Our biggest customer, a toy-shop chain, wants a walking plush puppy for its own label: a long-haired pink spaniel with a white face, floppy ears and a round fluffy tail. Switch it on and it walks, wags its tail and barks as it goes, with glowing eyes. It's for children from three up, on indoor floors. We'd make about 200,000 a year. The chain reopens the price every year and never upwards, so I want it under $3.60 ex works without batteries.

It has to fit their shelf box, 200 mm long, 140 wide and 160 high inside, fully furred. Keep it under 250 g with batteries in. It runs on 3 V from ordinary shop batteries and draws about 1 W walking; a set of alkalines should last four hours. On a hard floor I'd like at least 50 mm/s, and a bark you can hear across a room. Children will grab it: a held leg mustn't break anything, a paw must take a 15 N push sideways, and eyes and nose must each stand a 90 N pull. It has to pass EN 71 and IEC 62115, so the batteries sit behind something that needs a tool, and one put in backwards must do no harm.

We have our own toolroom, moulding hall, sewing floor and packing lines. Nearby there are press shops, die casters, spring winders, blow moulders, electronics assemblers, platers, printers and fabric mills, plus the usual traders in small motors, switches and fasteners.

# The design

**What the toy has to do at once**

Walking, wagging, barking and glowing eyes must come out of 3 V and 1 W, at a price that falls every year. That points to one motor, with everything but the eyes driven from it. The puppy should weigh about 200 g, so about 2 N stands on its paws. The hard cases are a child's: a held leg, 15 N sideways at a paw, and 90 N on an eye or the nose.

**Batteries set the width of the frame**

Two 1.5 V cells give 3 V. The motor takes 0.3 A and the eyes 0.02 A. AAA cells hold about 0.9 Ah, which is under three hours. AA cells hold about 2 Ah, or six hours, so AA it is.

End to end, two AA cells are 101 mm long. Behind the crank's gear they would end more than 110 mm back, far behind the rear legs, and make the body too long for a pup. Side by side they need 29 mm of width. I put the chassis side plates 30 mm apart inside and the hips 76 mm behind the crank, with the cells low between the leg pairs. Their 46 g also balances the overhanging head.

The size 130 motor lies lengthwise above the cells. Crosswise it would save a crown gear, but with shaft and rear bearing it is 36.5 mm long, so the side plates would have to move apart.

**Getting a paw off the floor**

Four legs that only rock on fixed axles drag their paws back over the same path, and need ratchets in the soles to get anywhere. So each front leg hangs on a crank pin with 3 mm of throw, and a slot in its top slides on a fixed post 12 mm above the crank. The paw runs round an oval and lifts 6 mm.

The rear legs rock about 16 degrees each way on fixed trunnions. A link runs from each crank pin to a post 11 mm above the trunnion, so diagonal legs swing together. A rear paw strokes 2 × 41 × sin 16° = 23 mm. Two strokes a turn at 2.25 turns a second give about 100 mm/s before slip.

The link is a flat steel strip, 5 × 1.2 mm and 76.8 mm between its eyes. With the crank square to it, it carries up to 47 mN m / 3 mm = 16 N, more near dead centre, and it buckles at about 250 N. In acetal the same section would buckle below 4 N, and there are only 1.5 mm between the crank's face and the leg. Stamping suits it at this volume.

**One motor, 48 to 1**

Stages of 3, 4 and 4 bring 6,500 rpm down to 135. The motor gives 0.6 mN m at 0.3 A, so the crank gets 0.6 × 48 × 0.8 = 23 mN m. Dragging the paws against a friction of 0.5 takes about 0.5 × 2 N × 11 mm (half a stroke) = 11 mN m. Cocking the bark spring takes 3.8 N × 4.4 mm = 17 mJ a turn, about 3 mN m more. The rest covers friction.

Each mesh pairs acetal with nylon: the motor pinion and middle gear are acetal, the crown and output gears PA6. The crown and middle gears run on 2 mm steel pins trapped between the chassis halves. The acetal cranks run on 11 mm journals in the side plates, greased.

**When a child holds a leg**

Stalled, the motor draws 0.8 A, 0.1 A of it for its own friction, and would put 3.1 mN m/A × 0.7 A × 48 × 0.8 = 83 mN m on the crank. A clutch limits that. The output gear is free on the shaft, and a spring presses its eight grooves onto ribs on the left crank. At 6.6 N, a 5.6 mm mean radius, 45 degree flanks and a greased friction of 0.12 it slips at about 47 mN m, twice the running torque. The spring's other end rests on the right crank, and both cranks are pressed on one shaft, so no bearing carries its thrust.

The legs are hollow ABS with 1.8 mm walls, moulded open towards the body. Ribs stiffen the hip plates to a depth of 6.4 mm. A 15 N push at a rear sole gives 600 N mm at the pivot and about 21 MPa there, against roughly 40 MPa for ABS.

**A bark without electronics**

A sound chip and speaker would let it bark when it likes, but they add a board, a speaker and wiring to every toy. Instead a snail cam on the output gear cocks a lever once a turn and drops it. A spring then drives the lever against a blown LDPE bellows with a squeaker reed. A knuckle on the same lever tosses the head, so the nod costs no extra drive. The jaw lands on a chassis ledge at 9.5 degrees, which also stops a hand that lifts the nose.

**Tail, eyes and nose**

A slotted arm on the left rear leg rocks the tail about 20 degrees each way. The stalk is 3 mm TPU, which bends under a hand and springs back.

Eyes and nose have stems through face cloth and head shell, with their ends melted over inside. At 90 N an eye's hollow stem sees about 5 MPa and the nose's about 9 MPa, against roughly 40 MPa for their polystyrene and ABS. Glue would depend on the cloth. A 3 mm LED (not drawn) shines into each eye's stem from one small board.

**Shells and fur**

HIPS shells give the body and head their shape, 1.4 and 1.8 mm thick. At 200,000 a year every plastic piece earns its mould, and one mould each serves both cranks and both eyes. Long-pile fur is stretched over forms and trimmed to flat hems, so linings, leg panels and soles are plain die-cut pieces.

**Wiring and battery safety**

The door has a tab and one captive screw. Shoulders before each plus contact let only the cell's pip through, so a reversed cell stays open-circuit. A resettable fuse sits next to the plus contact, then a slide switch in the belly. The eye leads end in a keyed plug behind the neck, so the wired face is screwed on first and plugged in last.

**Building it, and opening it again**

The mechanism is laid into the left chassis half, the right crank is pressed on, and the right half closes it with three screws. The bare drive can be run at this point. A link, two legs and a body shell follow on each side. Then come the head, the sewn skin, the pom-pom and the hood. The last seams are sewn by hand. The buyer can reach only the cells and the switch; anything else means cutting the coat.

**Check against the brief**

- Box 200 × 140 × 160 mm: met, at about 170 × 125 × 140 over the fur.
- Under 250 g: not shown. I estimate 200 to 220 g with cells, but the pieces' weights, fur included, must still be added up.
- 3 V, about 1 W: met on the motor's rating, 3 × 0.32 = 0.96 W.
- Four hours: about six from capacity; to be tested.
- 50 mm/s: 100 before slip; to be tested.
- Bark across a room: to be tested.
- Held leg: the clutch slips at 47 mN m by calculation; to be tested for wear.
- 15 N at a paw: the leg mouldings hold by calculation; the trunnions, crank pins and guide posts that carry them are still to be calculated, and the screws' grip is to be tested.
- 90 N on eyes and nose: the stems hold by calculation; the melted heads and their seats in the shell are to be tested.
- Tool-closed batteries: met by the screw.
- Reversed cells: the shoulders hold a flat end about 0.35 mm off the blade, which is little; the tolerances of blade and shoulders have to be added up, and the shoulders moved in if they use up the gap; then to be tested.
- EN 71 and IEC 62115: to be tested.
- $3.60: not costed. One motor, the air-blown bark and the shared moulds serve it.
- 200,000 a year: moulding, stamping and die-cutting suit it; the last seams stay hand work.

I accept some weak spots. It barks at every stride and can't walk quietly. Without knees it rocks and shuffles. The fuse holds 0.35 A against 0.32 A running, so a warm room or a leg held for long may trip it. That one stays open: before release the fuse must be swapped for one that holds the running current in a warm room and still trips at the 0.8 A of a jam.

design.py (build123d, millimetres) builds the pieces and their assembly, and ends with product, the parts list, where each made piece names the folder of its shop programs. Its other words: bodies: what moves as one, the first standing still; joins: how the copies of a body hold; joints: a tree, each at 0 in the pose drawn; stops: copies that meet at the end of a range; loops: pins that close a linkage; couples: gears, screws, belts and cables; followers: pushed along until they touch; springs: their two ends; cables: drawn only; order: each copy with the way it comes from, and how far; show: about six seconds of the product at work; along: threaded on before the wire is fixed; pushed: stays until it is moved on; slings: cloth or cord fast to two bodies; in_place: wound, tied or threaded where it sits; yearly: how many are made in a year; spec: the ratings, loads, sizes and flows of such a product; drives: what moves each axis; balances: it walks, flies, swims or balances. Part 1 of 3:

FILE: design.py
"""Walking plush toy puppy. x is the puppy's left, y runs to the tail, z is up; the crank axis is at y = 0.
Pieces of the mechanism are drawn in side view (their X is y, their Y is z) and are moulded along their Z."""

import functools
import math
import random
from bisect import bisect
from collections import defaultdict
from itertools import accumulate

from build123d import *


# ---------------------------------------------------------------- mouldings and fasteners
WALL, BODY_WALL, SHELL_WALL = 1.3, 1.4, 1.8
DRAFT, RIB_DRAFT, SHUT_DRAFT = 1, 0.6, 3
LEAD_IN = 0.3
PLAY = 0.2  # end play of gears, levers and legs
SCREW_D, SCREW_L, PILOT_D, CLEAR_D = 2.3, 8, 1.75, 2.6
BOSS_D, WELL_D, WELL_BORE, WELL_FLOOR, CORE_D = 4.6, 7.2, 4.8, 1.4, 2.4
PIN_D, PIN_SLIP, PIN_RUN, SHORT_PIN = 2, 2.05, 2.1, 30  # the steel pins and their holes
TIGHT = 0.05  # interference of steel in acetal
CRANK_SCREW_L, FLANGE_D, FLANGE_T = 6, 8, 0.7  # the washer-head screws that keep the legs on the crank pins, guide posts and trunnions

# ---------------------------------------------------------------- axes (y, z)
CRANK = Vector(0, 42)
GUIDE = CRANK + (0, 12)  # the crown gear's pin, and the posts that guide the front legs
MIDDLE = CRANK + Vector(0, 11.95).rotate(Axis.Z, 49.3)  # 10 from the crown, and 0.05 under 12 from the crank, whose play opens the mesh
AXLE = CRANK + (76, 0)
LEVER = Vector(8.5, 60)
NECK = Vector(12, 89.5)
TAIL = Vector(60, 62)
TAIL_TILT = 38  # the tail leans back by this, and its axis rises to the front by as much
THROW = 3
CRANK_POSE = 70

# ---------------------------------------------------------------- gears, 48:1
MODULE, OUTPUT_MODULE, PRESSURE, SHIFT, BACKLASH = 0.5, 0.6, 20, 0.5, 0.1
PINION_TEETH, CROWN_TEETH, WHEEL_TEETH = 8, 24, 32
ADDENDA, DEDENDUM = {PINION_TEETH: 0.85, WHEEL_TEETH: 1}, 1.15  # modules
HUB_D, WHEEL_W = 4, 2
CROWN_RADII, CROWN_TIP, CROWN_ROOT, CROWN_BACK = (5.9, 7.2), 1.8, 2.8, 4  # the last three from the motor's axis
CROWN_X, CROWN_END, CROWN_PLAY = -2, 6.8, (0.02, 0.15)  # its teeth push it onto the left boss, where it is drawn
MIDDLE_X, MIDDLE_END = 4.3, 12.9
CAM_X, OUTPUT_X, CLUTCH_X = 7.5, 10.8, 13.5  # the output gear: its cam, its wheel, and its face against the left crank
CAM_R, CAM_LIFT, CAM_DWELLS = 3.4, 4.1, (20, 45)  # a snail with one step; it dwells so many degrees before and after it
CAM_CORE, POCKET_D = (4.2, 30, 65), 1.8  # the pocket in its thick side: radius, from and through so many degrees
PINION_Y, PINION_W, PINION_FLOOR = 2.9, 6.5, 0.8

# ---------------------------------------------------------------- crank shaft and slip clutch
SHAFT_A, SHAFT_R, SHAFT_L, SHAFT_RUN = 3, 0.4, 34.4, 4  # square bar, and the round bore that clears its corners
JOURNAL_D, COLLAR_X = 11, 18  # each crank runs in its side plate, and its flange lies behind the plate
CRANK_X, CRANK_FACE, CRANK_FLANGE_D, CRANK_FLANGE_T, CRANK_HUB_D = 11.6, 18.3, 14.6, 1.3, 6
CLUTCH_TEETH, CLUTCH_RADII, CLUTCH_H, CLUTCH_TIP, CLUTCH_FLANK = 8, (4.2, 7), 0.6, 0.6, 45
CLUTCH_SPRING_D, CLUTCH_WIRE, CLUTCH_COILS, CLUTCH_FREE = 6, 0.7, 10, 22.5  # 5.6 N as fitted and 6.6 N on top of the ribs: greased, it slips at about 47 mN m

# ---------------------------------------------------------------- motor: size 130
MOTOR_Y, CAN_L, CAN_D, CAN_FLATS = 13.2, 25, 20, 15
NOSE_D, NOSE_L, BELL_D, BELL_L, ROTOR_L = 6, 1.6, 10, 2, 9.5
TAB_X, TAB_Y, TAB_H = 4, 36, 2.5

# ---------------------------------------------------------------- chassis
INSIDE, OUTSIDE = 15, 16.4  # the side plates' faces
BELLY_Z, ROOF_Z, TOWER_Z = 27, 63, 94
FRONT_Y, TOWER_FRONT, TOWER_REAR, REAR_Y = -19.3, -14.6, 18.5, 85
FLOOR_Z, RIB = 44.9, 1.4
YOKE_GAP, YOKE_OUT, YOKE_TOP, YOKE_DEEP = 4.2, 9, 3.5, 8  # round the tail rocker, along and across its axis
CHASSIS_SCREWS = [(-11, 34), (47, 53), (68, 51.5)]
SHELL_PEGS, PEG_D, PEG_L = [(-13, 55), (41, 58.5)], 4, 3
SPACER_D, TRUNNION_D, HIP_PAD = 8, 5.6, (-5, 5.5)  # under each leg; the rail under a rear leg, below and above the axle
RAIL_Y, RAIL_Z = 62, (45.6, 56)  # the fork that holds the link until the legs are on, and keeps it on its post
LEAD_D, SOCKET_Z, SOCKET_SIZE, PLUG_SIZE, PLUG_IN, PLUG_PITCH = 0.8, 72, (6, 4.2, 8), (4.2, 2.8, 6), 3.5, 1.25  # the eyes' connector, behind the tower

# ---------------------------------------------------------------- battery box for two IEC LR6 (AA) cells, 49.2 to 50.5 long
BOX_FRONT, BOX_REAR, BOX_TOP = 10.5, 71.5, 44.4
BOX_RIM = BELLY_Z + WALL
BOX_MID = (BOX_FRONT + BOX_REAR) / 2
CELL_X, CELL_Z, CELL_D, CELL_L, PIP_H = 7.3, 35.7, 14.3, 50.3, 1.2
CONTACT_IN = 0.3  # each cell lies this far toward its minus end, against its shoulders; the minus blade is drawn twice as far into it
KEY_GAP, KEY_FACE, KEY_RAMP = 6, 24 - CONTACT_IN, (1.6, 30, 33.6)  # shoulders that only the plus pip passes, from the bay's middle; their lead-in: deep, z from, z to
MARK_SIZE, MARK_W, MARK_DEEP, SIGN = (10, 30), 1, 0.3, 5  # a cell's outline with its poles, sunk into the bay's floor (IEC 62115)
LEDGE_FRONT, LEDGE_REAR, DOOR_FRONT, DOOR_SCREW_Y = -1.5, 74.9, 3.9, 7.5
DOOR_TAB_W, DOOR_TAB_L, DOOR_RIB, DOOR_RIB_X = 8, 2.6, (1.1, 3.3), 14.1
KEEPER_D, KEEPER_T = 4.5, 0.5  # the washer that keeps the screw in the door
STRIP, BLADE_W, BEND_R = 0.3, 5, 1.2
CONTACT_RUNS, CONTACT_BENDS, CONTACT_SET = (10, 7, 4.2), (101, -40), 6  # foot, blade, lead-in; free, the crests stand 48.1 apart and the tips 51.6
CONTACT_PEG, STUD_D, STUD_HEAD = 7.2, 2, (3.6, 0.9)  # along the foot from the blade's bend
LUG_W, LUG_H, LUG_HOLE, LUG_Z = 3.2, 3.9, 1, 48.2  # the solder lug, which stands clear of the plastic
FUSE_D, FUSE_T, FUSE_PITCH, FUSE_LEG, FUSE_WIRE, FUSE_HOOK = 7.4, 3, 5.1, 8, 0.5, 3
SWITCH_Y, SWITCH_Z, SWITCH_SIZE, KNOB, KNOB_L, SWITCH_TRAVEL, SWITCH_PITCH = 80.1, BOX_RIM + 0.1, (12.7, 6.6, 6.4), 3, 4, 2.2, 4.7

# ---------------------------------------------------------------- legs and links
LEG_X, LEG_T, HUB_T = 19.8, 2, 4  # the inner face of the hip plates, their thickness, and that at the pivots
FRONT_LEG, REAR_LEG, SOLE_T = 37.6, 40, 1  # pivot to the bottom of the moulding
FRONT_SHIN = [(-6, -7), (-6, -24), (-10, -29), (-10, -FRONT_LEG), (8, -FRONT_LEG), (6, -7)]
REAR_SHIN = [(-7, -7), (-4, -28), (-8, -32), (-8, -REAR_LEG), (9, -REAR_LEG), (8, -24), (6, -7)]
SHIN_DEEP, SHIN_R = 12, 3.5
HIP_W, HIP_RIB, HIP_RIB_H, HIP_ROOT = 12.2, 1.7, 6.4, -12
POST, POST_L, POST_CORE = 11, 2.8, 2  # the link runs from the crank pin to a post so far above the axle
LINK_X, LINK_T, LINK_W, EYELET_D = 18.4, 1.2, 5, 8
LINK_L = round(math.hypot(AXLE.X, POST), 1)

# ---------------------------------------------------------------- tail
ARM_L, ARM_D, ARM_PIN, ARM_TAPER, SLOT_W, STUB_D, STUB_L, BARREL_D = 25.4, 2.4, 8, 2.5, 3.5, 3, 6.5, 5
SOCKET_D, SOCKET_L = 5.4, 7
ROD_D, ROD_FROM, ROD_L, ROD_HEAD, ROD_BARB = 3, -3.5, 52, (5, 1.4), (3.8, 2)
POM_AT = 41

# ---------------------------------------------------------------- barker and neck
LEVER_X, LEVER_T, LEVER_HUB, PADDLE_END = CAM_X, 2.2, 4.6, -8
# the lever's pawl, from the crank's axis as (radius, angle): from its tip along its underside, and back along its top
PAWL = [(CAM_R + CAM_LIFT, 125), (7.6, 121), (8, 112), (8, 95), (8.6, 75), (11.5, 52)], [(12.4, 73), (10.2, 92), (9.7, 112), (8.5, 126)]
KNUCKLE, KNUCKLE_D, KNUCKLE_END = Vector(13.2, 70), 3, -2.8
BELLOWS_Z, BELLOWS_L, BELLOWS_D, BELLOWS_WAIST, FOLDS, FOLD_R = 76.5, 18, 22, 14, 5, 0.6
NOD_STOP, JAW_STOP, JAW_PAD = -9.5, Vector(-27.5, 80.1), 2  # a bark or a hand lifts the nose until the jaw lies on a pad under the tower's ledge: the angle, the pad's front edge, its length
JAW_LEDGE_TOP, JAW_GUSSET = (84.5, 89), 3.2  # that ledge's top at front and rear, and the gusset under its root
SPOUT_D, SPOUT_L, FILM = 8, 2.5, 0.25
CAP_D, CAP_FLOOR, CAP_GRIP, REED_D, REED_GRIP, REED_L, SOUND_D = 9.8, 1.5, 0.3, 4, 0.15, 11, 3
BELLOWS_Y = TOWER_FRONT + WALL + 0.3
PADDLE_Y = BELLOWS_Y + BELLOWS_L
SPRING_D, SPRING_WIRE, SPRING_FREE, SPRING_COILS, TONGUE = 5, 0.4, 23, 8, 2.4  # 4.5 N cocked, 3.1 N at the end of the strike
SPRING_X, SPRING_Y, SPRING_SEAT = LEVER_X + LEVER_T / 2, PADDLE_Y + 2.5, TOWER_REAR - WALL - 0.2
BRACKET_W, BLADE_T, BLADE_H, FINGER_W = 20, 3.2, 17, 9
BRACKET_SCREW_X, BRACKET_SCREW_Z, BRACKET_BOSS_D, GUSSET = 6.5, 102, 5.8, 4.6

# ---------------------------------------------------------------- body shells
# x, y from, y to, z from, z to, fullness
TRUNK = [(0, -24, 89, -17, 77, 5), (10, -23.6, 88.6, -16.7, 76.7, 5), (17, -22.8, 88, -16, 76, 5),
         (23, -20.5, 87, -14.5, 74.5, 5), (27, -16, 85, -10, 70, 5), (29, -9, 81, -2, 62, 5)]
SHOULDER_Y, SHOULDER_Z = 35, 66
ARCH_X, ARCH_Z, ARCHES = 18.3, 41, [(-19, 21), (58, 100)]
BODY_SCREWS = [(45, 66.8), (76, 63.5)]

# ---------------------------------------------------------------- head
# y, chin, then x and z of jaw, cheek, temple and brow, crown; a bridge runs up between the eyes, and each eye lies over a ledge of the cheek
PARTING = (-8, 64.8, 18, 69.2, 27.5, 88, 27, 104, 16, 119, 123.5)
FACE = [PARTING, (-24, 66.2, 16.8, 70, 26.5, 86.5, 26, 103, 15, 117, 121), (-32, 66.9, 15.4, 70.4, 24, 83.5, 24, 101, 14, 114, 117.5),
        (-37, 67.4, 14, 70.6, 21, 80, 20, 96, 12, 109, 114), (-39.5, 67.7, 13, 70.7, 19.3, 79, 16.5, 89.5, 7.5, 100, 111),
        (-42, 68, 11.7, 70.8, 17.3, 77.5, 13.8, 87.5, 5, 93, 106), (-44.5, 68.3, 10.6, 70.8, 15.6, 76.8, 11.8, 85.5, 4.5, 89, 95),
        (-46.5, 68.5, 9.7, 70.9, 14.3, 76.4, 10.7, 84.2, 4.5, 87.3, 88.5), (-50, 68.9, 8, 71, 12, 76, 9, 82.5, 4.5, 85.5, 86),
        (-54.5, 70.2, 5.5, 71.7, 8.5, 76, 6.5, 81, 3.5, 83, 83.5), (-56.5, 72.6, 3.4, 73.5, 5.4, 76.5, 4.5, 79.4, 2.3, 80.7, 81)]
SKULL = [PARTING, (4, 68, 17.5, 71.5, 26.5, 88, 26, 103.5, 15.5, 117.5, 121.5), (15, 72, 15, 75, 23, 88, 22.5, 102, 13, 113, 116),
         (22, 79, 10, 81, 16, 89, 15.5, 101, 9, 108, 110), (25, 88, 4, 89, 7, 92, 7, 98, 4, 101, 102)]
FACE_T, FACE_HEM = 0.8, -25
THROAT_X, THROAT_Y, THROAT_Z, THROAT_R = 18.2, -18.3, 97.5, 4  # the opening for the chassis
JAW_STEP_X, JAW_STEP_Z = 14.8, 73.8  # a step inside each corner of the jaw, under the tower's ledge
HEAD_SCREW_X, HEAD_SCREW_Z, SPIGOT = 8.5, 112, 1
CHEEK_SCREW_X, CHEEK_SCREW_Z = 21.4, 86
EYE, EYE_D, EYE_H, PUPIL_D, EYE_TURN = Vector(16, -39, 97), 11, 3.2, 5.6, 22
EYE_STEM_D, EYE_STEM_L, EYE_BORE = 6.4, 8.8, 4  # takes a 3 mm LED
NOSE, NOSE_LOBES = Vector(0, -58, 77.5), ((2.7, 1.5, 3.7), (2.3, -1.9, 3.2))  # each wing's upper and lower ball: x, z, radius
NOSTRIL, NOSTRIL_D, SLIT_W, SLIT_RISE = (2.8, -0.7, 3.3), 2.6, 0.8, 12
NOSE_STEM_D, NOSE_STEM_L, NOSE_BORE = 4, 8, 1.6
STAKE = 0.8  # the stems' ends are melted over inside the head, this wide and high
BOARD_Y, BOARD_SIZE, BOARD_R, PAD_X = -28.5, (40, 9, 1), 1, 5.5
RELIEF, RELIEF_D = (10.3, -1.3), 1  # each lead is threaded through the board before its pad

# ---------------------------------------------------------------- fur
# Where two pieces of fur meet, their piles lie in each other
CLOTH, LOCK_SHARE, KNIT, LINING = 0.3, 0.85, 1, 0.5
# place along the piece, x from, x to, the other size from, to, fullness, height of the locks (negative: they lie the other way)
EAR = [(0, -3, 8, -21, -11, 2, 0), (-4, -5, 16, -29, -3, 2.2, 3), (-16, -6, 22, -32, 9, 2.4, 4), (-31, -6, 21, -31, 20, 2.5, 4), (-47, -5, 17, -27, 31, 2.4, 4),
       (-65, -4, 13, -20, 41, 2.3, 4), (-76, -3, 11, -16, 42, 2.2, 4), (-85, -3, 9, -13, 34, 2.2, 5), (-93, -3, 6, -11, 18, 2.1, 5), (-99, -3, 3, -6, -1, 2, 4)]
EAR_ROOT, EAR_TURN, EAR_TILT = (25.5, 0, 124), 10, 14  # the ear is drawn from its root down, outside its lining
HOOD = [(-33.5, -25.5, 25.5, 65, 118.5, 2.4, 2), (-26, -29, 29, 56, 126, 2.6, 4), (-18, -30, 30, 50, 131, 2.8, 4), (-2, -32, 32, 42, 130, 2.8, 4), (14, -32, 32, 40, 122, 2.8, 3.5),
        (24, -30, 30, 42, 112, 2.6, 3.5), (29, -21, 21, 52, 99, 2.4, 2.5), (31, -5, 5, 74, 86, 2, 2)]
FRINGE = [(-12, -20, 20, -7, 2, 2.5, -4), (-9, -30, 30, -8, 5, 2.6, -4), (-3, -34, 34, -8, 9, 2.7, -4), (2, -35, 35, -8, 10.5, 2.8, 4),
          (12, -33, 33, -8, 8, 2.8, 4), (20, -18, 18, -8, 2, 2.4, 3)]
FRINGE_AT, FRINGE_TILT = (0, -35.5, 114.5), 38
HEM_Z, HOOD_Z, SEAM_Y = 25.5, 67, 30
CHEST = [(66.5, -31, 31, -24, 60, 3.4, 3), (58, -35, 35, -26, 62, 3.3, 4), (46, -39, 39, -27.5, 66, 3.2, 4.5), (35, -39, 39, -27, 68, 3.4, 4), (HEM_Z, -35, 35, -25.5, 68, 3.6, 3)]
BACK = [(SEAM_Y - 1, -38, 38, 8, 80.5, 3, 3), (50, -38, 38, 6, 80, 2.9, 3.5), (64, -39, 39, 2, 80.5, 2.8, 3.5), (76, -39, 39, -2, 87, 2.3, 3.5),
        (85, -34, 34, -4, 76, 2.6, 3.5), (92, -24, 24, 0, 64, 2.6, 3), (95, -7, 7, 22, 42, 2, 2)]
RUMP_Z = 83.5
FRONT_SLEEVE = [(29, 14, 39, -10, 12, 2.6, 3), (24, 16, 41, -11, 14, 2.5, 3.5), (15, 16, 41, -12, 14, 2.5, 3.5), (6, 15, 42, -15.5, 14, 2.6, 3.5), (0, 13, 37, -12, 10, 3, 2)]
REAR_SLEEVE = [(34, 14, 38, -10, 12, 2.6, 3), (26, 15, 41, -11, 15, 2.5, 3.5), (15, 16, 41, -10, 16, 2.5, 3.5), (6, 15, 42, -13, 16, 2.6, 3.5), (0, 13, 37, -10, 11, 3, 2)]
POM = [(-15, -12, 12, -11, 11, 2, 2), (-9, -16, 16, -15, 15, 2, 4), (0, -18, 18, -16, 16, 2, 5), (8, -15, 15, -13, 13, 2, 5), (13, -3, 3, -3, 3, 2, 4)]
POM_BASE_T, POM_HOLE = 2, ROD_D + 0.1
LONG_LOCK, LOCK, SHORT_LOCK, POM_LOCK = (4, 15), (3.8, 12), (3.6, 9), (3.8, 7)  # width, length
FRONT_GAP, REAR_GAP, GAP_X = (-14, 15), (65, 89), LEG_X - KNIT  # the belly is cut out only where the shins swing
BELLY = [(0, -25.4), (10, -25.3), (21, -23.2), (27, -19.3), (30.7, FRONT_GAP[0]), (GAP_X, FRONT_GAP[0]), (GAP_X, FRONT_GAP[1]), (35, FRONT_GAP[1]), (36.4, 52),
         (37.7, REAR_GAP[0]), (GAP_X, REAR_GAP[0]), (GAP_X, REAR_GAP[1]), (28.7, REAR_GAP[1]), (21, 92.6), (10, 94.4), (0, 94.9)]  # its left half, out to the coat's hem

# ---------------------------------------------------------------- trim
BOW_AT, BOW_TURN = (40, -17, 122), (-22, 42, -8)
BOW_LOOP = (9.5, 11, 4.6)
COLLAR_AT, COLLAR_SIZE, COLLAR_R, COLLAR_TILT, CORD_D = (0, 5, 72), (71, 64), 23, 19, 1
JINGLE_D, JINGLE_AT, KNOT_AT = 9.5, 26, 42  # degrees round the collar's corner
KNOT_D, KNOT_ENDS = 2.6, 6
TAB_SIZE, TAB_AT = (10, 13), -34


# ================================================================ curved forms and fur
def between(rows, step, sizes=4):
    """Rows at even steps along the outline, on curves that pass through the given ones and never overshoot them."""
    gaps = [math.hypot(b[0] - a[0], math.dist(a[1:1 + sizes], b[1:1 + sizes]) / math.sqrt(sizes)) for a, b in zip(rows, rows[1:])]
    rates = [[(v - u) / h for u, v in zip(a, b)] for a, b, h in zip(rows, rows[1:], gaps)]
    slopes = [rates[0], *([2 * p * q / (p + q) if p * q > 0 else 0 for p, q in zip(a, b)] for a, b in zip(rates, rates[1:])), rates[-1]]
    run = [0, *accumulate(gaps)]
    count, out = round(run[-1] / step), []
    for i in range(count + 1):
        k = min(bisect(run, run[-1] * i / count) - 1, len(gaps) - 1)
        t, h = (run[-1] * i / count - run[k]) / gaps[k], gaps[k]
        out.append([(1 + 2 * t) * (1 - t) ** 2 * a + t * (1 - t) ** 2 * h * p + t * t * (3 - 2 * t) * b + t * t * (t - 1) * h * q
                    for a, b, p, q in zip(rows[k], rows[k + 1], slopes[k], slopes[k + 1])])
    return out


def ring(row, along):
    """A fur row's outline: the point at any share of its girth, and the girth."""
    s, a0, a1, b0, b1, full = row[:6]
    fine = []
    for k in range(121):
        c, d = math.sin(k * math.pi / 60), -math.cos(k * math.pi / 60)
        r = (abs(c) ** full + abs(d) ** full) ** (-1 / full)
        a, b = (a0 + a1 + (a1 - a0) * r * c) / 2, (b0 + b1 + (b1 - b0) * r * d) / 2
        fine.append(Vector(a, b, s) if along == "z" else Vector(a, s, b))
    run = [0, *accumulate((q - p).length for p, q in zip(fine, fine[1:]))]

    def at(share):
        k = min(bisect(run, share % 1 * run[-1]) - 1, 119)
        return fine[k] + (fine[k + 1] - fine[k]) * ((share % 1 * run[-1] - run[k]) / (run[k + 1] - run[k]))
    return at, run[-1]


def lattice(rows, along, lock, chance):
    """The closed bag through the rows, in staggered tiers of lock-sized diamonds: points, triangles, and each tier's pile and points."""
    rows = between(rows, lock[1] / 2)
    rings, points, tiers, facets = [ring(row, along) for row in rows], [], [], []
    for j, (at, girth) in enumerate(rings):
        count, tier = max(6, round(girth / lock[0])), []
        for i in range(count):
            share = (i + j % 2 / 2 + chance.uniform(-0.15, 0.15)) / count
            slip = chance.uniform(-0.25, 0.25) * min(1, abs(rows[j][6]) / 3) if 0 < j < len(rows) - 1 else 0
            tier.append((share, len(points)))
            points.append(at(share) + (rings[j + (slip > 0) - (slip < 0)][0](share) - at(share)) * abs(slip))
        tiers.append(tier)
    for a, b in zip(tiers, tiers[1:]):
        a, b = (tier + [(tier[0][0] + 1, tier[0][1])] for tier in (a, b))
        while len(a) + len(b) > 2:
            step = a if len(b) == 1 or len(a) > 1 and a[0][0] + a[1][0] < b[0][0] + b[1][0] else b
            facets.append((a[0][1], b[0][1], step[1][1]))
            del step[0]
    tiers = [[v for _, v in tier] for tier in tiers]
    for end in (tiers[0], tiers[-1][::-1]):
        facets += [(len(points), p, q) for p, q in zip(end, end[1:] + end[:1])]
        points.append(sum((points[v] for v in end), Vector()) / len(end))
    if sum(points[a].dot(points[b].cross(points[c])) for a, b, c in facets) < 0:
        facets = [f[::-1] for f in facets]
    return points, facets, [(row[6], tier) for row, tier in zip(rows, tiers)]


def backing(points, facets, hems=()):
    """The step from the back of the cloth to its face where these facets meet (along the hems, if it lies on any), and the least thickness that this leaves."""
    normals = [(points[b] - points[a]).cross(points[c] - points[a]).normalized() for a, b, c in facets]
    normals = [tuple(n - sum((h * h.dot(n) for h in hems), Vector())) for n in normals]
    step = [CLOTH * sum(c) / len(normals) for c in zip(*normals)]
    for n in normals * 40:
        depth = step[0] * n[0] + step[1] * n[1] + step[2] * n[2]
        step = [a + b * (min(max(depth, CLOTH), 1.6 * CLOTH) - depth) for a, b in zip(step, n)]
    depths = [Vector(step).dot(Vector(n)) for n in normals]
    scaled = min(1, 1.6 * CLOTH / max(depths))
    return Vector(step) * scaled, min(depths) * scaled


def plush(rows, along, lock, hems, seed=1):
    """Fur through rows, trimmed at the hems (planes that face the cloth): the points of its face and of its back, its facets, and those trimmed off.
    The locks lie the way the rows run."""
    chance = random.Random(seed)
    points, facets, tiers = lattice(rows, along, lock, chance)
    inside = lambda p, hem: (p - hem.origin).dot(hem.z_dir)
    for hem in hems:
        points = [p - hem.z_dir * inside(p, hem) if abs(inside(p, hem)) < 1.2 else p for p in points]
    meet = defaultdict(set)

    def swap(old, new):
        for f in [*old, *new]:
            for v in f:
                meet[v] ^= {f}
    swap([], facets)
    for pile, tier in tiers[1:-1]:
        for left, right in zip(tier, tier[1:] + tier[:1]):
            old = sorted(meet[left] & meet[right], key=lambda f: f[f.index(left) - 1] != right)
            corners = [left, sum(old[0]) - left - right, right, sum(old[1]) - left - right]
            a, b, c, d = (points[v] for v in corners)
            normal = (c - a).cross(d - b).normalized()
            high = abs(pile) * chance.uniform(0.5, 1)
            end = points[max(corners[1::2], key=lambda v: v * pile)]
            lie = (end - (a + c) / 2) * chance.uniform(0.8, 1.4) + (c - a) * chance.uniform(-0.15, 0.15)
            new = [(p, q, len(points)) for p, q in zip(corners, corners[1:] + corners[:1])]
            for size in (1, 0.7) * (chance.random() < LOCK_SHARE and high > 0.8):  # a lock that crowds its neighbours is cut shorter, or left off
                points.append((a + c) / 2 + (lie + normal * high) * size)
                if all(inside(p, hem) > -0.01 and inside(points[-1], hem) > 0.5 for p in (a, b, c, d) for hem in hems):
                    swap(old, new)
                    if all(backing(points, meet[v])[1] > CLOTH / 2 for v in [*corners, len(points) - 1]):
                        break
                    swap(new, old)
                points.pop()
    for hem in hems:
        side = [inside(p, hem) for p in points]
        for p, q in sorted({(p, q) for fs in meet.values() for f in fs for p in f for q in f if side[p] > 0.01 and side[q] < -0.01}):
            old = meet[p] & meet[q]
            swap(old, [tuple(len(points) if v == gone else v for v in f) for f in old for gone in (p, q)])
            points.append(points[p] + (points[q] - points[p]) * (side[p] / (side[p] - side[q])))
    facets = {f for fs in meet.values() for f in fs}
    kept = {f for f in facets if all(max(inside(points[v], hem) for v in f) > 0.01 for hem in hems)}
    back = [p - backing(points, meet[v] & kept, [h.z_dir for h in hems if inside(p, h) < 0.01])[0] if meet[v] & kept else p for v, p in enumerate(points)]
    return points, back, sorted(kept), sorted(facets - kept)


def hem_edges(facets):
    edges = {(f[k - 1], f[k]) for f in facets for k in range(3)}
    return sorted((p, q) for p, q in edges if (q, p) not in edges)


def facet(*corners):
    return Face(Wire.make_polygon(corners))


def pelt(face, back, facets, trimmed):
    """The solid between the face and the back of a piece of fur."""
    sides = [facet(*(side[v] for v in f)) for side in (face, back) for f in facets]
    return Solid(Shell(sides + [facet(face[p], face[q], back[q], back[p]) for p, q in hem_edges(facets)]))


def hem_outline(fur, hem):
    """The fur's edge in the plane of one hem, in that plane's coordinates: the outline of the panel that is sewn to it."""
    face, _, facets, _ = fur
    follows = {p: q for p, q in hem_edges(facets) if all(abs((face[v] - hem.origin).dot(hem.z_dir)) < 0.01 for v in (p, q))}
    chain = []
    for start in sorted(follows.keys() - follows.values()) or [min(follows)]:
        chain.append(start)
        while follows.get(chain[-1], start) != start:
            chain.append(follows[chain[-1]])
    return [tuple(hem.to_local_coords(face[v]))[:2] for v in chain]


def loop(points):
    """The closed curve through the points."""
    count = len(points)
    tangents = [(points[(i + 1) % count] - points[i - 1]) * 2 / 3 - (points[(i + 2) % count] - points[i - 2]) / 12 for i in range(count)]
    return Edge.make_spline(points, tangents, periodic=True, parameters=list(range(count + 1)), scale=False)


def smooth(rings, inset):
    """The loft through rings of points, inset from them; it is open to the first ring's plane and flat at the last."""
    middles = [sum(r, Vector()) / len(r) for r in rings]
    axis = (rings[0][0] - middles[0]).cross(rings[0][1] - middles[0]).normalized()
    turn = math.copysign(1, axis.dot(middles[-1] - middles[0]))
    wires = []
    for j, points in enumerate(rings):
        moved = []
        for i, p in enumerate(points):
            along = rings[min(j + 1, len(rings) - 1)][i] - rings[max(j - 1, 0)][i] if 0 < j < len(rings) - 1 else axis * turn
            normal = (points[(i + 1) % len(points)] - points[i - 1]).cross(along).normalized() * turn
            moved.append(p - (normal * 0.3 + axis * turn if j == len(rings) - 1 else normal) * inset)
        wires.append(Wire([loop(moved)]))
    return Solid.make_loft(wires)


@functools.cache
def head_form(rows, inset):
    """The head through its rows, inset from the outside of the face cloth."""
    rings = []
    for y, chin, *side, crown in between(rows, 2, 10):
        half = [(x, y, z) for x, z in zip(side[::2], side[1::2])]
        outline = loop([Vector(p) for p in [(0, y, chin), *half, (0, y, crown), *((-x, y, z) for x, y, z in half[::-1])]])
        rings.append([Vector(outline.geom_adaptor().Value(k / 2)) for k in range(20)])
    return smooth(rings, inset)


@functools.cache
def trunk_form(inset):
    return smooth([[ring(row, "z")[0](k / 36) for k in range(36)] for row in between(TRUNK, 4)], inset)


# ================================================================ where the linkage stands
def polar(radius, angle):
    return Vector(radius * math.cos(math.radians(angle)), radius * math.sin(math.radians(angle)))


def heading(v):
    return math.degrees(math.atan2(v.Y, v.X))


def stride(crank):
    """For one side at that crank angle: the crank pin, the front leg's angle, the rear leg's post and the rear leg's angle."""
    pin = CRANK + polar(THROW, crank)
    span = (pin - AXLE).length
    rear = heading(pin - AXLE) % 360 - math.degrees(math.acos((span ** 2 + POST ** 2 - LINK_L ** 2) / (2 * span * POST))) - 90
    return pin, heading(GUIDE - pin) - 90, AXLE + polar(POST, 90 + rear), rear


def by_tail(along, across):
    """A place in side view, measured from the tail's pivot along its axis and along the tail."""
    return TAIL + polar(along, -TAIL_TILT) + polar(across, 90 - TAIL_TILT)


def meshing(driver, angle, teeth, driven, driven_teeth):
    """The angle at which a gear's teeth lie in the gaps of one that stands at that angle."""
    line = heading(driven - driver)
    return line + 180 + 180 / driven_teeth + (line - angle) * teeth / driven_teeth


LEFT, RIGHT = stride(CRANK_POSE), stride(CRANK_POSE + 180)
HORN = heading(TAIL - AXLE)  # the slotted arm on the left rear leg
SLOT_WAY = polar(1, HORN + LEFT[3])
WAG = (AXLE - TAIL).cross(SLOT_WAY).Z / polar(1, 90 - TAIL_TILT).cross(SLOT_WAY).Z
HIP_X = LEG_X + LEG_T / 2
TAIL_POSE = math.degrees(math.atan(WAG / HIP_X))
CAM_POSE = CRANK_POSE + 360 / CLUTCH_TEETH
MIDDLE_POSE = meshing(CRANK, CAM_POSE, WHEEL_TEETH, MIDDLE, PINION_TEETH)
CROWN_POSE = meshing(MIDDLE, MIDDLE_POSE, WHEEL_TEETH, GUIDE, PINION_TEETH)
ROTOR_POSE = -(CROWN_POSE + 180 / CROWN_TEETH) * CROWN_TEETH / PINION_TEETH


# ================================================================ sketches and features that pieces share
LOW = (Align.CENTER, Align.CENTER, Align.MIN)
HIGH = (Align.CENTER, Align.CENTER, Align.MAX)
FORE, AFT = (0, -1, 0), (0, 1, 0)


def patch(x0, x1, y0, y1, z=0):
    return facet((x0, y0, z), (x1, y0, z), (x1, y1, z), (x0, y1, z))


def corners(x, y0, y1):
    return [(-x, y0), (x, y0), (x, y1), (-x, y1)]


def rounded(points, radius):
    with BuildSketch() as outline:
        Polygon(*points, align=None)
        fillet(outline.vertices(), radius)
    return outline.sketch.face() if outline.sketch.face().normal_at().Z > 0 else -outline.sketch.face()


def bar(a, b, width):
    """A round-ended bar from a to b."""
    with BuildSketch() as outline:
        SlotCenterPoint((Vector(a) + b) / 2, b, width)
    return outline.sketch


def peg(at, way, d, length, draft=DRAFT):
    """A round boss or core pin that is d across at 'at', and widens by the draft along 'way'."""
    plane = Plane(at, z_dir=way)
    return Solid.make_cone(d / 2, d / 2 + length * math.tan(math.radians(draft)), length, plane) if draft else Solid.make_cylinder(d / 2, length, plane)


def post(at, way, d, length):
    """A pivot with a lead-in at its end."""
    plane = Plane(at, z_dir=way)
    section = [(0, 0), (d / 2, 0), (d / 2, length - LEAD_IN), (d / 2 - LEAD_IN, length), (0, length)]
    return Solid.revolve(facet(*(plane.from_local_coords((r, 0, z)) for r, z in section)), 360, Axis(plane.origin, way))


def bore(at, way, d, depth, drafted=0):
    """A hole with a lead-in at its mouth; a deep one narrows to d over the drafted length."""
    plane, mouth = Plane(at, z_dir=way), d / 2 + drafted * math.tan(math.radians(RIB_DRAFT))
    walls = [(mouth + LEAD_IN, 0), (mouth - (mouth - d / 2) * LEAD_IN / (drafted or 1), LEAD_IN), *[(d / 2, drafted)] * (LEAD_IN < drafted < depth), (d / 2, depth)]
    return Solid.revolve(facet(*(plane.from_local_coords((r, 0, z)) for r, z in [(0, 0), *walls, (0, depth)])), 360, Axis(plane.origin, way))


def pilot(at, way, depth=SCREW_L):
    return bore(at, way, PILOT_D, depth, depth)


def screw_well(at, way, depth):
    """The room for a screw's head and shank, in a well whose end lies at 'at'."""
    return peg(Vector(at) + Vector(way) * WELL_FLOOR, way, WELL_BORE, depth).fuse(peg(at, way, CLEAR_D, depth, 0))


def screw_core(at, way, depth):
    """A long boss's pilot hole, and the core that meets it from outside."""
    return pilot(at, way).fuse(peg(Vector(at) + Vector(way) * SCREW_L, way, CORE_D, depth))


def stud(at, way, d, grip, head, staked, hole=0):
    """A stud through a piece that is 'grip' thick: with its head (across, high) as staked, or before that with the same stuff standing proud."""
    if not staked:
        return peg(at, way, d, grip + head[1] * (head[0] ** 2 - hole ** 2) / (d ** 2 - hole ** 2), 0)
    return peg(at, way, d, grip + head[1], 0).fuse(peg(Vector(at) + Vector(way) * grip, way, *head, 0))


def involute(angle):
    return math.tan(angle) - angle


def half_tooth(teeth, shift, radius, module=MODULE):
    """Half the angle that an involute tooth takes at that radius."""
    alpha, pitch = math.radians(PRESSURE), module * teeth / 2
    thick = module * (math.pi / 2 + 2 * shift * math.tan(alpha)) - BACKLASH / 2
    return math.degrees(thick / 2 / pitch + involute(alpha) - involute(math.acos(min(1, pitch * math.cos(alpha) / radius))))


@functools.cache
def gear(teeth, module=MODULE):
    shift = SHIFT if teeth == PINION_TEETH else -SHIFT
    root, tip = (module * (teeth / 2 + shift + k) for k in (-DEDENDUM, ADDENDA[teeth]))
    foot = max(root, module * teeth / 2 * math.cos(math.radians(PRESSURE)))
    edges = []
    for k in range(teeth):
        at = lambda radius, side, n=k: polar(radius, 360 * n / teeth + side * half_tooth(teeth, shift, radius, module))
        for side in (-1, 1):
            edges += [Edge.make_line(at(root, side), at(foot, side)), Edge.make_three_point_arc(at(foot, side), at((foot + tip) / 2, side), at(tip, side))]
        edges += [Edge.make_line(at(tip, -1), at(tip, 1)), Edge.make_line(at(root, 1), at(root, -1, k + 1))]
    face = Face(Wire.combine(edges)[0])
    return face if face.normal_at().Z > 0 else -face


def crown_section(radius):
    """A crown tooth at that radius: the rack that the motor's pinion meshes with there."""
    rolls = radius * PINION_TEETH / CROWN_TEETH
    slope = math.tan(math.acos(MODULE * PINION_TEETH / 2 * math.cos(math.radians(PRESSURE)) / rolls))
    half = math.pi * radius / CROWN_TEETH - rolls * math.radians(half_tooth(PINION_TEETH, SHIFT, rolls)) - BACKLASH / 2
    tip, root = half + (CROWN_TIP - rolls) * slope, min(half + (CROWN_ROOT - rolls) * slope, 0.1 * radius)
    return facet((radius, -root, CROWN_ROOT), (radius, root, CROWN_ROOT), (radius, tip, CROWN_TIP), (radius, -tip, CROWN_TIP))


# ================================================================ chassis
REED_FLOOR = BELLOWS_Y - SPOUT_L - CAP_FLOOR
SOCKET_Y = TOWER_REAR + SOCKET_SIZE[1] / 2 + 0.1
GUIDE_END, PIVOT_END = LEG_X + LEG_T + PLAY + 0.1, LEG_X + HUB_T + PLAY  # where the screws' flanges seat
CHASSIS_OUTLINE = [(FRONT_Y, BELLY_Z), (REAR_Y, BELLY_Z), (REAR_Y, 56), by_tail(YOKE_OUT, YOKE_TOP), by_tail(YOKE_GAP, YOKE_TOP), by_tail(YOKE_GAP, -YOKE_DEEP),
                   by_tail(-YOKE_GAP, -YOKE_DEEP), by_tail(-YOKE_GAP, YOKE_TOP), by_tail(-YOKE_OUT, YOKE_TOP), (49, ROOF_Z), (TOWER_REAR, ROOF_Z),
                   (TOWER_REAR, TOWER_Z), (6, TOWER_Z), (2, 89.5), (TOWER_FRONT, 89.5), (TOWER_FRONT, 62), (FRONT_Y, 54)]


def socket_pocket():
    """Holds the eyes' socket between the halves; it is open above for the plug and below for the leads."""
    wide, deep, high = SOCKET_SIZE
    rooms = [(deep + 0.3, SOCKET_Z - 0.1, SOCKET_Z + high + 0.15, wide / 2 + 0.1), (PLUG_SIZE[1] + 0.6, SOCKET_Z - 3, SOCKET_Z + high + 3, PLUG_SIZE[0] / 2 + 0.2)]
    return [Solid.extrude_taper(patch(SOCKET_Y - d / 2, SOCKET_Y + d / 2, z0, z1), (0, 0, x), RIB_DRAFT) for d, z0, z1, x in rooms]


def reed_seat():
    """The bore that holds the bellows' cap and traps the reed in it, and the hole for its sound."""
    floor = Vector(REED_FLOOR, BELLOWS_Z)
    return peg(floor, (1, 0, 0), CAP_D + 0.05, BELLOWS_Y - REED_FLOOR, 0).fuse(peg(floor + (0, 1), (-1, 0, 0), SOUND_D, WALL, 0))


def tongue_window():
    return Solid.extrude_taper(patch(SPRING_SEAT - 3, SPRING_SEAT, BELLOWS_Z - 1.7, BELLOWS_Z + 1.7, SPRING_X + TONGUE / 2), (0, 0, OUTSIDE - SPRING_X), -RIB_DRAFT)


def rim_openings():
    """For the door, the switch's knob, the leads and the neck bracket."""
    gaps = [(DOOR_FRONT - DOOR_TAB_L - 1.1, BOX_REAR + 0.9, BELLY_Z - 2, BOX_RIM + 2, INSIDE),
            (SWITCH_Y - KNOB / 2 - 0.4, SWITCH_Y + KNOB / 2 + 0.4, BELLY_Z - 2, BOX_RIM + 1, (KNOB + SWITCH_TRAVEL) / 2 + 0.5),
            (33, 45, GUIDE.Y + 7, ROOF_Z + 2, 8), (4, TOWER_REAR - WALL - 0.4, 91.3, TOWER_Z + 2, INSIDE - 2)]
    return [Solid.extrude_taper(patch(*gap), (0, 0, depth), SHUT_DRAFT) for *gap, depth in gaps]


def pivot_pilots():
    return [pilot(at + (0, 0, end), (0, 0, -1), depth) for at, end, depth in ((GUIDE, GUIDE_END, GUIDE_END - SHORT_PIN / 2 - 0.1), (AXLE, PIVOT_END, CRANK_SCREW_L + 1))]


def pin_bosses(left):
    """Each pin's place, and how far from the seam its boss ends."""
    ends = [(GUIDE, CROWN_END + CROWN_PLAY[0], CROWN_PLAY[1] - CROWN_X), (MIDDLE, MIDDLE_END + PLAY, 0), (LEVER, LEVER_X + LEVER_T + PLAY / 2, PLAY - PADDLE_END),
            (NECK, BRACKET_W / 2 + PLAY, BRACKET_W / 2 + PLAY)]
    return [(at, on_left if left else on_right) for at, on_left, on_right in ends]


def chassis_half(left):
    """Side plate, rim, motor cradle, pin bosses, crank bearing and the legs' pivots, drawn as the left half; the left one takes the screws' threads."""
    outline = facet(*CHASSIS_OUTLINE)
    up, down = (0, 0, 1), (0, 0, -1)
    rear_face, switch_front = MOTOR_Y + CAN_L + 0.05, SWITCH_Y - SWITCH_SIZE[1] / 2 - 0.1
    with BuildPart() as half:
        extrude(outline, OUTSIDE, up, taper=DRAFT)
        extrude(Face(outline.outer_wire().offset_2d(-WALL, Kind.INTERSECTION)), INSIDE, up, taper=DRAFT, mode=Mode.SUBTRACT)
        # floor over the battery box, the motor's two bulkheads, and the switch's front stop
        for rib in [(BOX_FRONT + 1, 63, FLOOR_Z, FLOOR_Z + RIB), (MOTOR_Y - RIB + 0.05, MOTOR_Y + 0.05, FLOOR_Z + 0.4, 62), (rear_face - 0.1, rear_face - 0.1 + RIB, FLOOR_Z + 0.4, 62.2),
                    (switch_front - WALL, switch_front, BELLY_Z + 0.6, BOX_RIM + 3)]:
            extrude(patch(*rib, INSIDE), INSIDE, down, taper=RIB_DRAFT)
        # the switch's end stop, and the finger that holds it down
        top, switch_end = SWITCH_Z + SWITCH_SIZE[2] + 0.15, SWITCH_SIZE[0] / 2 + 0.1
        extrude(patch(SWITCH_Y - 0.7, SWITCH_Y + 0.7, BELLY_Z + 0.6, top + 2, INSIDE), INSIDE - switch_end, down, taper=RIB_DRAFT)
        extrude(patch(SWITCH_Y - 0.55, SWITCH_Y + 0.55, top - 0.1, top + 1.8, switch_end + 0.1), 1.1, down)
        for at, end in pin_bosses(left):
            add(peg(at + (0, 0, end), up, BOSS_D, INSIDE - end))
        if left:  # the bosses are trimmed for the output wheel, and the crown gear's is open below for the pawl
            add(peg(CRANK + (0, 0, INSIDE), down, OUTPUT_MODULE * (WHEEL_TEETH + 1) + 0.5, INSIDE, RIB_DRAFT), mode=Mode.SUBTRACT)
            extrude(Pos(GUIDE) * Rot(0, 0, 10) * patch(-3, 3, -3, 0.1), LEVER_X + LEVER_T + 2 * PLAY, up, taper=RIB_DRAFT, mode=Mode.SUBTRACT)
        # outside: the crank's bearing, the front leg's guide post, the rear leg's trunnion and rail, and the link's rail
        add(peg(CRANK + (0, 0, COLLAR_X), down, JOURNAL_D + 2 * RIB, COLLAR_X - OUTSIDE))
        extrude(patch(-RIB / 2, RIB / 2, CRANK.Y, GUIDE.Y, OUTSIDE), COLLAR_X - OUTSIDE, up)
        add(bore(CRANK + (0, 0, INSIDE), up, JOURNAL_D + PLAY, COLLAR_X - INSIDE), mode=Mode.SUBTRACT)
        for at, d, end in ((GUIDE, BOSS_D, GUIDE_END), (AXLE, TRUNNION_D, PIVOT_END)):
            add(peg(at + (0, 0, LEG_X - PLAY), down, SPACER_D, LEG_X - PLAY - OUTSIDE))
            add(post(at + (0, 0, LEG_X - PLAY), up, d, end - LEG_X + PLAY))
        extrude(patch(AXLE.X - RIB / 2, AXLE.X + RIB / 2, AXLE.Y + HIP_PAD[0], AXLE.Y + HIP_PAD[1], OUTSIDE), LEG_X - PLAY - OUTSIDE, up, taper=RIB_DRAFT)
        extrude(patch(RAIL_Y - RIB / 2, RAIL_Y + RIB / 2, *RAIL_Z, OUTSIDE), LEG_X - PLAY - OUTSIDE, up, taper=RIB_DRAFT)
        extrude(patch(RAIL_Y - RIB, RAIL_Y + RIB, RAIL_Z[0] + RIB, RAIL_Z[1] - RIB, LINK_X - PLAY), 2, up, mode=Mode.SUBTRACT)
        add(pivot_pilots(), mode=Mode.SUBTRACT)
        for at in SHELL_PEGS:
            add(peg((*at, OUTSIDE + PEG_L), down, PEG_D - 0.1, PEG_L))
        for at in CHASSIS_SCREWS:
            add(peg((*at, 0), up, BOSS_D if left else WELL_D, INSIDE))
            add((screw_core if left else screw_well)((*at, 0), up, OUTSIDE), mode=Mode.SUBTRACT)
        for at, end in pin_bosses(left):
            add(bore(at + (0, 0, end), up, PIN_SLIP, SHORT_PIN / 2 + 0.1 - end, max(0, INSIDE - 2.5 - end)), mode=Mode.SUBTRACT)
        # the bay, the openings in the rim, and those in the floor for the contacts
        extrude(patch(BOX_FRONT - 0.2, BOX_REAR + 0.2, BELLY_Z - 2, FLOOR_Z - 0.2, INSIDE), OUTSIDE - INSIDE, up, mode=Mode.SUBTRACT)
        add(rim_openings(), mode=Mode.SUBTRACT)
        for gap in ((BOX_FRONT, 27.5), (53, 64)):
            extrude(patch(*gap, FLOOR_Z - 1, FLOOR_Z + 2), 11, up, taper=DRAFT, mode=Mode.SUBTRACT)
        # the hollow ledge that stops the head; the jaw meets it at the side plates
        root, under = TOWER_FRONT + WALL - 0.1, BELLOWS_Z + CAP_D / 2 + 0.1
        ledge = facet(JAW_STOP, JAW_STOP + polar(JAW_PAD, NOD_STOP), (REED_FLOOR - WALL, under), (root, under), (root, JAW_LEDGE_TOP[1]), (JAW_STOP.X, JAW_LEDGE_TOP[0]))
        for section in (ledge, facet((root - JAW_GUSSET - 1, under + 1), (root, under - JAW_GUSSET), (root, under + 1))):
            extrude(section, OUTSIDE, up, taper=DRAFT)
        extrude(Face(ledge.outer_wire().offset_2d(-WALL, Kind.INTERSECTION)), INSIDE, up, taper=DRAFT, mode=Mode.SUBTRACT)
        # half bearings on the parting face: motor, tail rocker, bellows
        for at, way, d, length in [((MOTOR_Y - 2, GUIDE.Y), (1, 0, 0), NOSE_D + 0.02, 3), ((rear_face - 1, GUIDE.Y), (1, 0, 0), BELL_D + 0.02, 3),
                                   (by_tail(-STUB_L, 0), polar(1, -TAIL_TILT), STUB_D + PLAY, 2 * STUB_L)]:
            add(peg(at, way, d, length, 0), mode=Mode.SUBTRACT)
        cup = CAP_D / 2 + WALL
        front, low = REED_FLOOR - WALL, BELLOWS_Z - cup
        extrude(facet((front, low + 0.8), (front + 0.8, low), (TOWER_FRONT + 0.5, low), (TOWER_FRONT + 0.5, BELLOWS_Z + cup), (front, BELLOWS_Z + cup)), cup, up, taper=DRAFT)
        add(reed_seat(), mode=Mode.SUBTRACT)
        extrude(patch(TOWER_REAR - 0.5, TOWER_REAR + SOCKET_SIZE[1] + WALL + 0.2, SOCKET_Z - WALL - 0.1, SOCKET_Z + SOCKET_SIZE[2] + WALL + 0.1), SOCKET_SIZE[0] / 2 + WALL + 0.1, up, taper=DRAFT)
        add(socket_pocket(), mode=Mode.SUBTRACT)
        if left:  # the return spring's seat, with the window that forms it
            add(tongue_window(), mode=Mode.SUBTRACT)
            extrude(patch(SPRING_SEAT - 2.2, SPRING_SEAT + 0.5, BELLOWS_Z - TONGUE / 2, BELLOWS_Z + TONGUE / 2, SPRING_X - TONGUE / 2), TONGUE, up)
        else:
            mirror(about=Plane.XY, mode=Mode.REPLACE)
    return half.part


def make_left_chassis():
    return chassis_half(True)


def make_right_chassis():
    return chassis_half(False)


# ================================================================ battery box
BAY_FRONT, BAY_REAR = BOX_FRONT + WALL, BOX_REAR - WALL
BAY_HALF = BOX_MID - BAY_FRONT


def contact_profile(lug=False):
    """The strip's middle in side view: its foot lies on z = 0 and runs to the blade's bend at y = 0. Or the lug, which is bent up from the foot's heel."""
    runs, bends = ((0.5, LUG_H), (90,)) if lug else (CONTACT_RUNS, CONTACT_BENDS)
    at, way, edges = Vector(0.5 * lug - CONTACT_RUNS[0], STRIP / 2), 180 * lug, []
    for run, bend in zip(runs, (*bends, 0)):
        edges.append(Edge.make_line(at, at := at + polar(run, way)))
        if bend:
            side, radius = math.copysign(90, bend), BEND_R + STRIP / 2
            centre = at + polar(radius, way - side)
            edges.append(Edge.make_three_point_arc(at, centre + polar(radius, way + side - bend / 2), at := centre + polar(radius, way + side - bend)))
            way -= bend
    return Wire(edges)


CREST = contact_profile().edges().filter_by(GeomType.CIRCLE).sort_by(Axis.Y)[0].arc_center.X - BEND_R - STRIP  # from the blade's bend to the cell
CONTACT_Y = CELL_L / 2 - CREST - CONTACT_IN  # from the bay's middle
LUG_Y = BOX_MID + CONTACT_Y - CONTACT_RUNS[0] - BEND_R - STRIP / 2
FUSE_AT = Vector(CELL_X + FUSE_PITCH / 2 + LUG_HOLE / 2 + FUSE_WIRE / 2, LUG_Y - (STRIP + FUSE_WIRE) / 2 - FUSE_LEG, LUG_Z)
STUDS = [(x, BOX_MID + end * (CONTACT_Y - CONTACT_PEG)) for x in (CELL_X, -CELL_X) for end in (1, -1)]


def polarity_mark():
    """A cell's outline with its pip toward +y, and the sign of each pole."""
    wide, long = MARK_SIZE
    with BuildSketch() as mark:
        Rectangle(wide, long)
        Rectangle(wide - 2 * MARK_W, long - 2 * MARK_W, mode=Mode.SUBTRACT)
        with Locations((0, long / 2 + MARK_W / 2)):
            Rectangle(wide / 3, 2 * MARK_W)
        with Locations((0, long / 2 - SIGN), (0, SIGN - long / 2)):
            Rectangle(SIGN, MARK_W)
        with Locations((0, long / 2 - SIGN)):
            Rectangle(MARK_W, SIGN)
    return mark.sketch


def key_shoulder(x):
    """It stands before the plus contact, so that a reversed cell's flat end doesn't reach the blade."""
    deep, low, high = KEY_RAMP
    with BuildPart() as shoulder:
        extrude(patch(x - RIB / 2, x + RIB / 2, KEY_FACE - 0.1, BAY_HALF + 0.5, BOX_TOP - WALL + 0.1), BOX_TOP - WALL + 0.1 - low, (0, 0, -1), taper=RIB_DRAFT)
        split(bisect_by=Plane((0, KEY_FACE, high), z_dir=(0, high - low, deep)))
    return shoulder.part

def battery_box(staked):
    """A stud for each contact blade stands on its top, and is melted over the contact."""
    up = (0, 0, 1)
    mark, shoulders = polarity_mark(), [key_shoulder(side * (KEY_GAP + RIB) / 2) for side in (1, -1)]
    with BuildPart() as box:
        extrude(patch(-OUTSIDE, OUTSIDE, BOX_FRONT, BOX_REAR, BOX_RIM), BOX_TOP - BOX_RIM, up, taper=RIB_DRAFT)
        wide, rise = INSIDE - 0.1, INSIDE * math.tan(math.radians(DRAFT))  # ledges, which lie on the chassis' drafted belly
        section = [(0, 0), (wide, rise), (wide, WALL + 0.2), (-wide, WALL + 0.2), (-wide, rise)]
        extrude(facet(*((x, LEDGE_FRONT, BOX_RIM + z) for x, z in section)), LEDGE_REAR - LEDGE_FRONT, AFT)
        add(peg((0, DOOR_SCREW_Y, BOX_RIM + SCREW_L + 1), (0, 0, -1), BOSS_D, SCREW_L))
        extrude(patch(-RIB / 2, RIB / 2, DOOR_SCREW_Y, BOX_FRONT + 1, BOX_RIM), SCREW_L, up, taper=RIB_DRAFT)
        add(pilot((0, DOOR_SCREW_Y, BOX_RIM + KEEPER_T), up, SCREW_L - KEEPER_T), mode=Mode.SUBTRACT)
        add(peg((0, DOOR_SCREW_Y, BOX_RIM), up, KEEPER_D + PLAY, KEEPER_T, 0), mode=Mode.SUBTRACT)
        extrude(patch(-INSIDE, INSIDE, BAY_FRONT, BAY_REAR, BOX_RIM), BOX_TOP - WALL - BOX_RIM, up, taper=RIB_DRAFT, mode=Mode.SUBTRACT)
        for side in (1, -1):  # skirts beside the door, pads under the chassis floor
            extrude(patch(*sorted((side * INSIDE, side * OUTSIDE)), BOX_FRONT, BOX_REAR, BELLY_Z), WALL, up)
            extrude(patch(*sorted((side * 12, side * 13.4)), BOX_FRONT + 4, BOX_REAR - 4, BOX_TOP), FLOOR_Z - BOX_TOP, up)
        extrude(patch(-DOOR_TAB_W / 2 - PLAY, DOOR_TAB_W / 2 + PLAY, BAY_REAR - 1, LEDGE_REAR + 1, BOX_RIM), WALL + 0.2, up, mode=Mode.SUBTRACT)
        with Locations(*[(x, BOX_MID + end * (BAY_HALF - 2.8), BOX_TOP) for x in (CELL_X, -CELL_X) for end in (1, -1)]):  # the contacts' windows
            Box(BLADE_W + 0.4, 5, 2 * WALL, mode=Mode.SUBTRACT)
        for place in (Pos(CELL_X, BOX_MID), Pos(-CELL_X, BOX_MID) * Rot(0, 0, 180)):
            add([place * shoulder for shoulder in shoulders])
            extrude(place * Pos(0, 0, BOX_TOP - WALL) * mark, MARK_DEEP, up, mode=Mode.SUBTRACT)
        for at in STUDS:
            add(stud((*at, BOX_TOP), up, STUD_D, STRIP, STUD_HEAD, staked))
    return box.part


def make_battery_box():
    return battery_box(True)


def make_battery_door():
    up = (0, 0, 1)
    with BuildPart() as door:
        extrude(patch(-INSIDE + PLAY, INSIDE - PLAY, DOOR_FRONT, BOX_REAR, BELLY_Z), WALL, up)
        extrude(patch(-DOOR_TAB_W / 2, DOOR_TAB_W / 2, BAY_REAR - 0.6, BOX_REAR + DOOR_TAB_L, BOX_RIM), WALL - PLAY, up)
        for x in (-DOOR_RIB_X, 0, DOOR_RIB_X):  # between and beside the cells
            extrude(patch(x - DOOR_RIB[0] / 2, x + DOOR_RIB[0] / 2, BAY_FRONT + DOOR_TAB_L + 1, BAY_REAR - 0.3, BOX_RIM), DOOR_RIB[1], up, taper=RIB_DRAFT)
        with Locations((0, DOOR_SCREW_Y, BELLY_Z)):
            Cylinder(CLEAR_D / 2, WALL, align=LOW, mode=Mode.SUBTRACT)
    return door.part


def contact(blades):
    """A single blade has a solder lug; two are joined at their heels."""
    with BuildPart() as strip:
        for x, width, lug in [(x, BLADE_W, False) for x in blades] + [(0, LUG_W, True)] * (len(blades) == 1):
            path = Pos(x, 0, 0) * (Plane.YZ * contact_profile(lug))
            add(Solid.sweep(facet(*(path @ 0 + Vector(a * width / 2, 0, b * STRIP / 2) for a, b in ((-1, -1), (1, -1), (1, 1), (-1, 1)))), path))
        if len(blades) > 1:
            extrude(patch(*blades, -CONTACT_RUNS[0], 1 - CONTACT_PEG), STRIP, (0, 0, 1))
        else:
            add(peg((0, -CONTACT_RUNS[0], LUG_Z - BOX_TOP), FORE, LUG_HOLE, 2 * BEND_R, 0), mode=Mode.SUBTRACT)
        with Locations(*[(x, -CONTACT_PEG) for x in blades]):
            Cylinder((STUD_D + PLAY) / 2, 2 * STRIP, mode=Mode.SUBTRACT)
    return strip.part


def make_end_contact():
    return contact([0])


def make_bridge_contact():
    return contact([-CELL_X, CELL_X])


# ================================================================ gear train
def make_motor_pinion():
    """Pressed on until the shaft meets its floor."""
    with BuildPart() as pinion:
        extrude(gear(PINION_TEETH), PINION_W)
        add(bore((0, 0, 0), (0, 0, 1), PIN_D - TIGHT, PINION_W - PINION_FLOOR), mode=Mode.SUBTRACT)
    return pinion.part


def make_crown_gear():
    tooth = Solid.make_loft([crown_section(radius).outer_wire() for radius in CROWN_RADII], ruled=True)
    with BuildPart() as crown:
        with Locations((0, 0, CROWN_ROOT)):
            Cylinder(CROWN_RADII[1] + 0.2, CROWN_BACK - CROWN_ROOT, align=LOW)
        with PolarLocations(0, CROWN_TEETH):
            add(tooth)
        add(peg((0, 0, CROWN_X), (0, 0, 1), HUB_D, CROWN_ROOT - CROWN_X))
        extrude(Pos(0, 0, CROWN_BACK) * gear(PINION_TEETH), CROWN_END - CROWN_BACK)
        add(bore((0, 0, CROWN_X), (0, 0, 1), PIN_RUN, CROWN_END - CROWN_X), mode=Mode.SUBTRACT)
    return crown.part


def make_middle_gear():
    with BuildPart() as middle:
        extrude(Pos(0, 0, MIDDLE_X) * gear(WHEEL_TEETH), WHEEL_W)
        extrude(Pos(0, 0, MIDDLE_X + WHEEL_W) * gear(PINION_TEETH, OUTPUT_MODULE), MIDDLE_END - MIDDLE_X - WHEEL_W)
        add(peg((0, 0, PLAY), (0, 0, 1), HUB_D, MIDDLE_X - PLAY))
        add(bore((0, 0, PLAY), (0, 0, 1), PIN_RUN, MIDDLE_END, MIDDLE_X), mode=Mode.SUBTRACT)
    return middle.part


def clutch_tooth(room=0):
    """A radial rib on the crank's flange; with room, the groove for it in the output gear."""
    inner, outer = CLUTCH_RADII[0] - 2 * room, CLUTCH_RADII[1] + 2 * room
    tip, high = CLUTCH_TIP / 2 + room / 5, CLUTCH_H + room / 5
    root = tip + high * math.tan(math.radians(CLUTCH_FLANK))
    return Solid.extrude(facet(*((inner, y, CLUTCH_X - z) for y, z in ((-root, 0), (root, 0), (tip, high), (-tip, high)))), (outer - inner, 0, 0))


def make_output_gear():
    """It is free on the shaft, and drives through the left crank's ribs. When a leg is held, it rides over them against the clutch spring.
    Its snail cam cocks the bark lever slowly, and lets it drop off the step."""
    high, low = CAM_DWELLS
    with BuildPart() as output:
        extrude(Pos(0, 0, OUTPUT_X) * gear(WHEEL_TEETH, OUTPUT_MODULE), CLUTCH_X - OUTPUT_X)
        with BuildSketch(Plane.XY.offset(CAM_X)):
            with BuildLine():
                peak = CenterArc((0, 0), CAM_R + CAM_LIFT, 0, high)
                Spline(*(polar(CAM_R + CAM_LIFT * (1 - k / 16), high + (360 - high - low) * k / 16) for k in range(17)))
                base = CenterArc((0, 0), CAM_R, -low, low)
                Line(base @ 1, peak @ 0)
            make_face()
        extrude(amount=OUTPUT_X - CAM_X, dir=(0, 0, 1))
        with BuildSketch(Plane.XY.offset(CAM_X)):
            SlotArc(CenterArc((0, 0), *CAM_CORE), POCKET_D)
        extrude(amount=OUTPUT_X - CAM_X, dir=(0, 0, 1), taper=DRAFT, mode=Mode.SUBTRACT)
        add(bore((0, 0, CAM_X), (0, 0, 1), SHAFT_RUN, CLUTCH_X - CAM_X), mode=Mode.SUBTRACT)
        add(bore((0, 0, CLUTCH_X), (0, 0, -1), CRANK_HUB_D + PLAY / 2, CLUTCH_X - CRANK_X + 0.1), mode=Mode.SUBTRACT)
        with PolarLocations(0, CLUTCH_TEETH):
            add(clutch_tooth(0.1), mode=Mode.SUBTRACT)
    return output.part


def pin(d, length, lead_in):
    with BuildPart() as shaft:
        Cylinder(d / 2, length, align=LOW)
        chamfer(shaft.edges().filter_by(GeomType.CIRCLE), lead_in)
    return shaft.part


def make_crank_shaft():
    """Bright square bar, whose flats key the cranks half a turn apart."""
    with BuildPart() as shaft:
        with BuildSketch():
            RectangleRounded(SHAFT_A, SHAFT_A, SHAFT_R)
        extrude(amount=SHAFT_L)
    return shaft.part
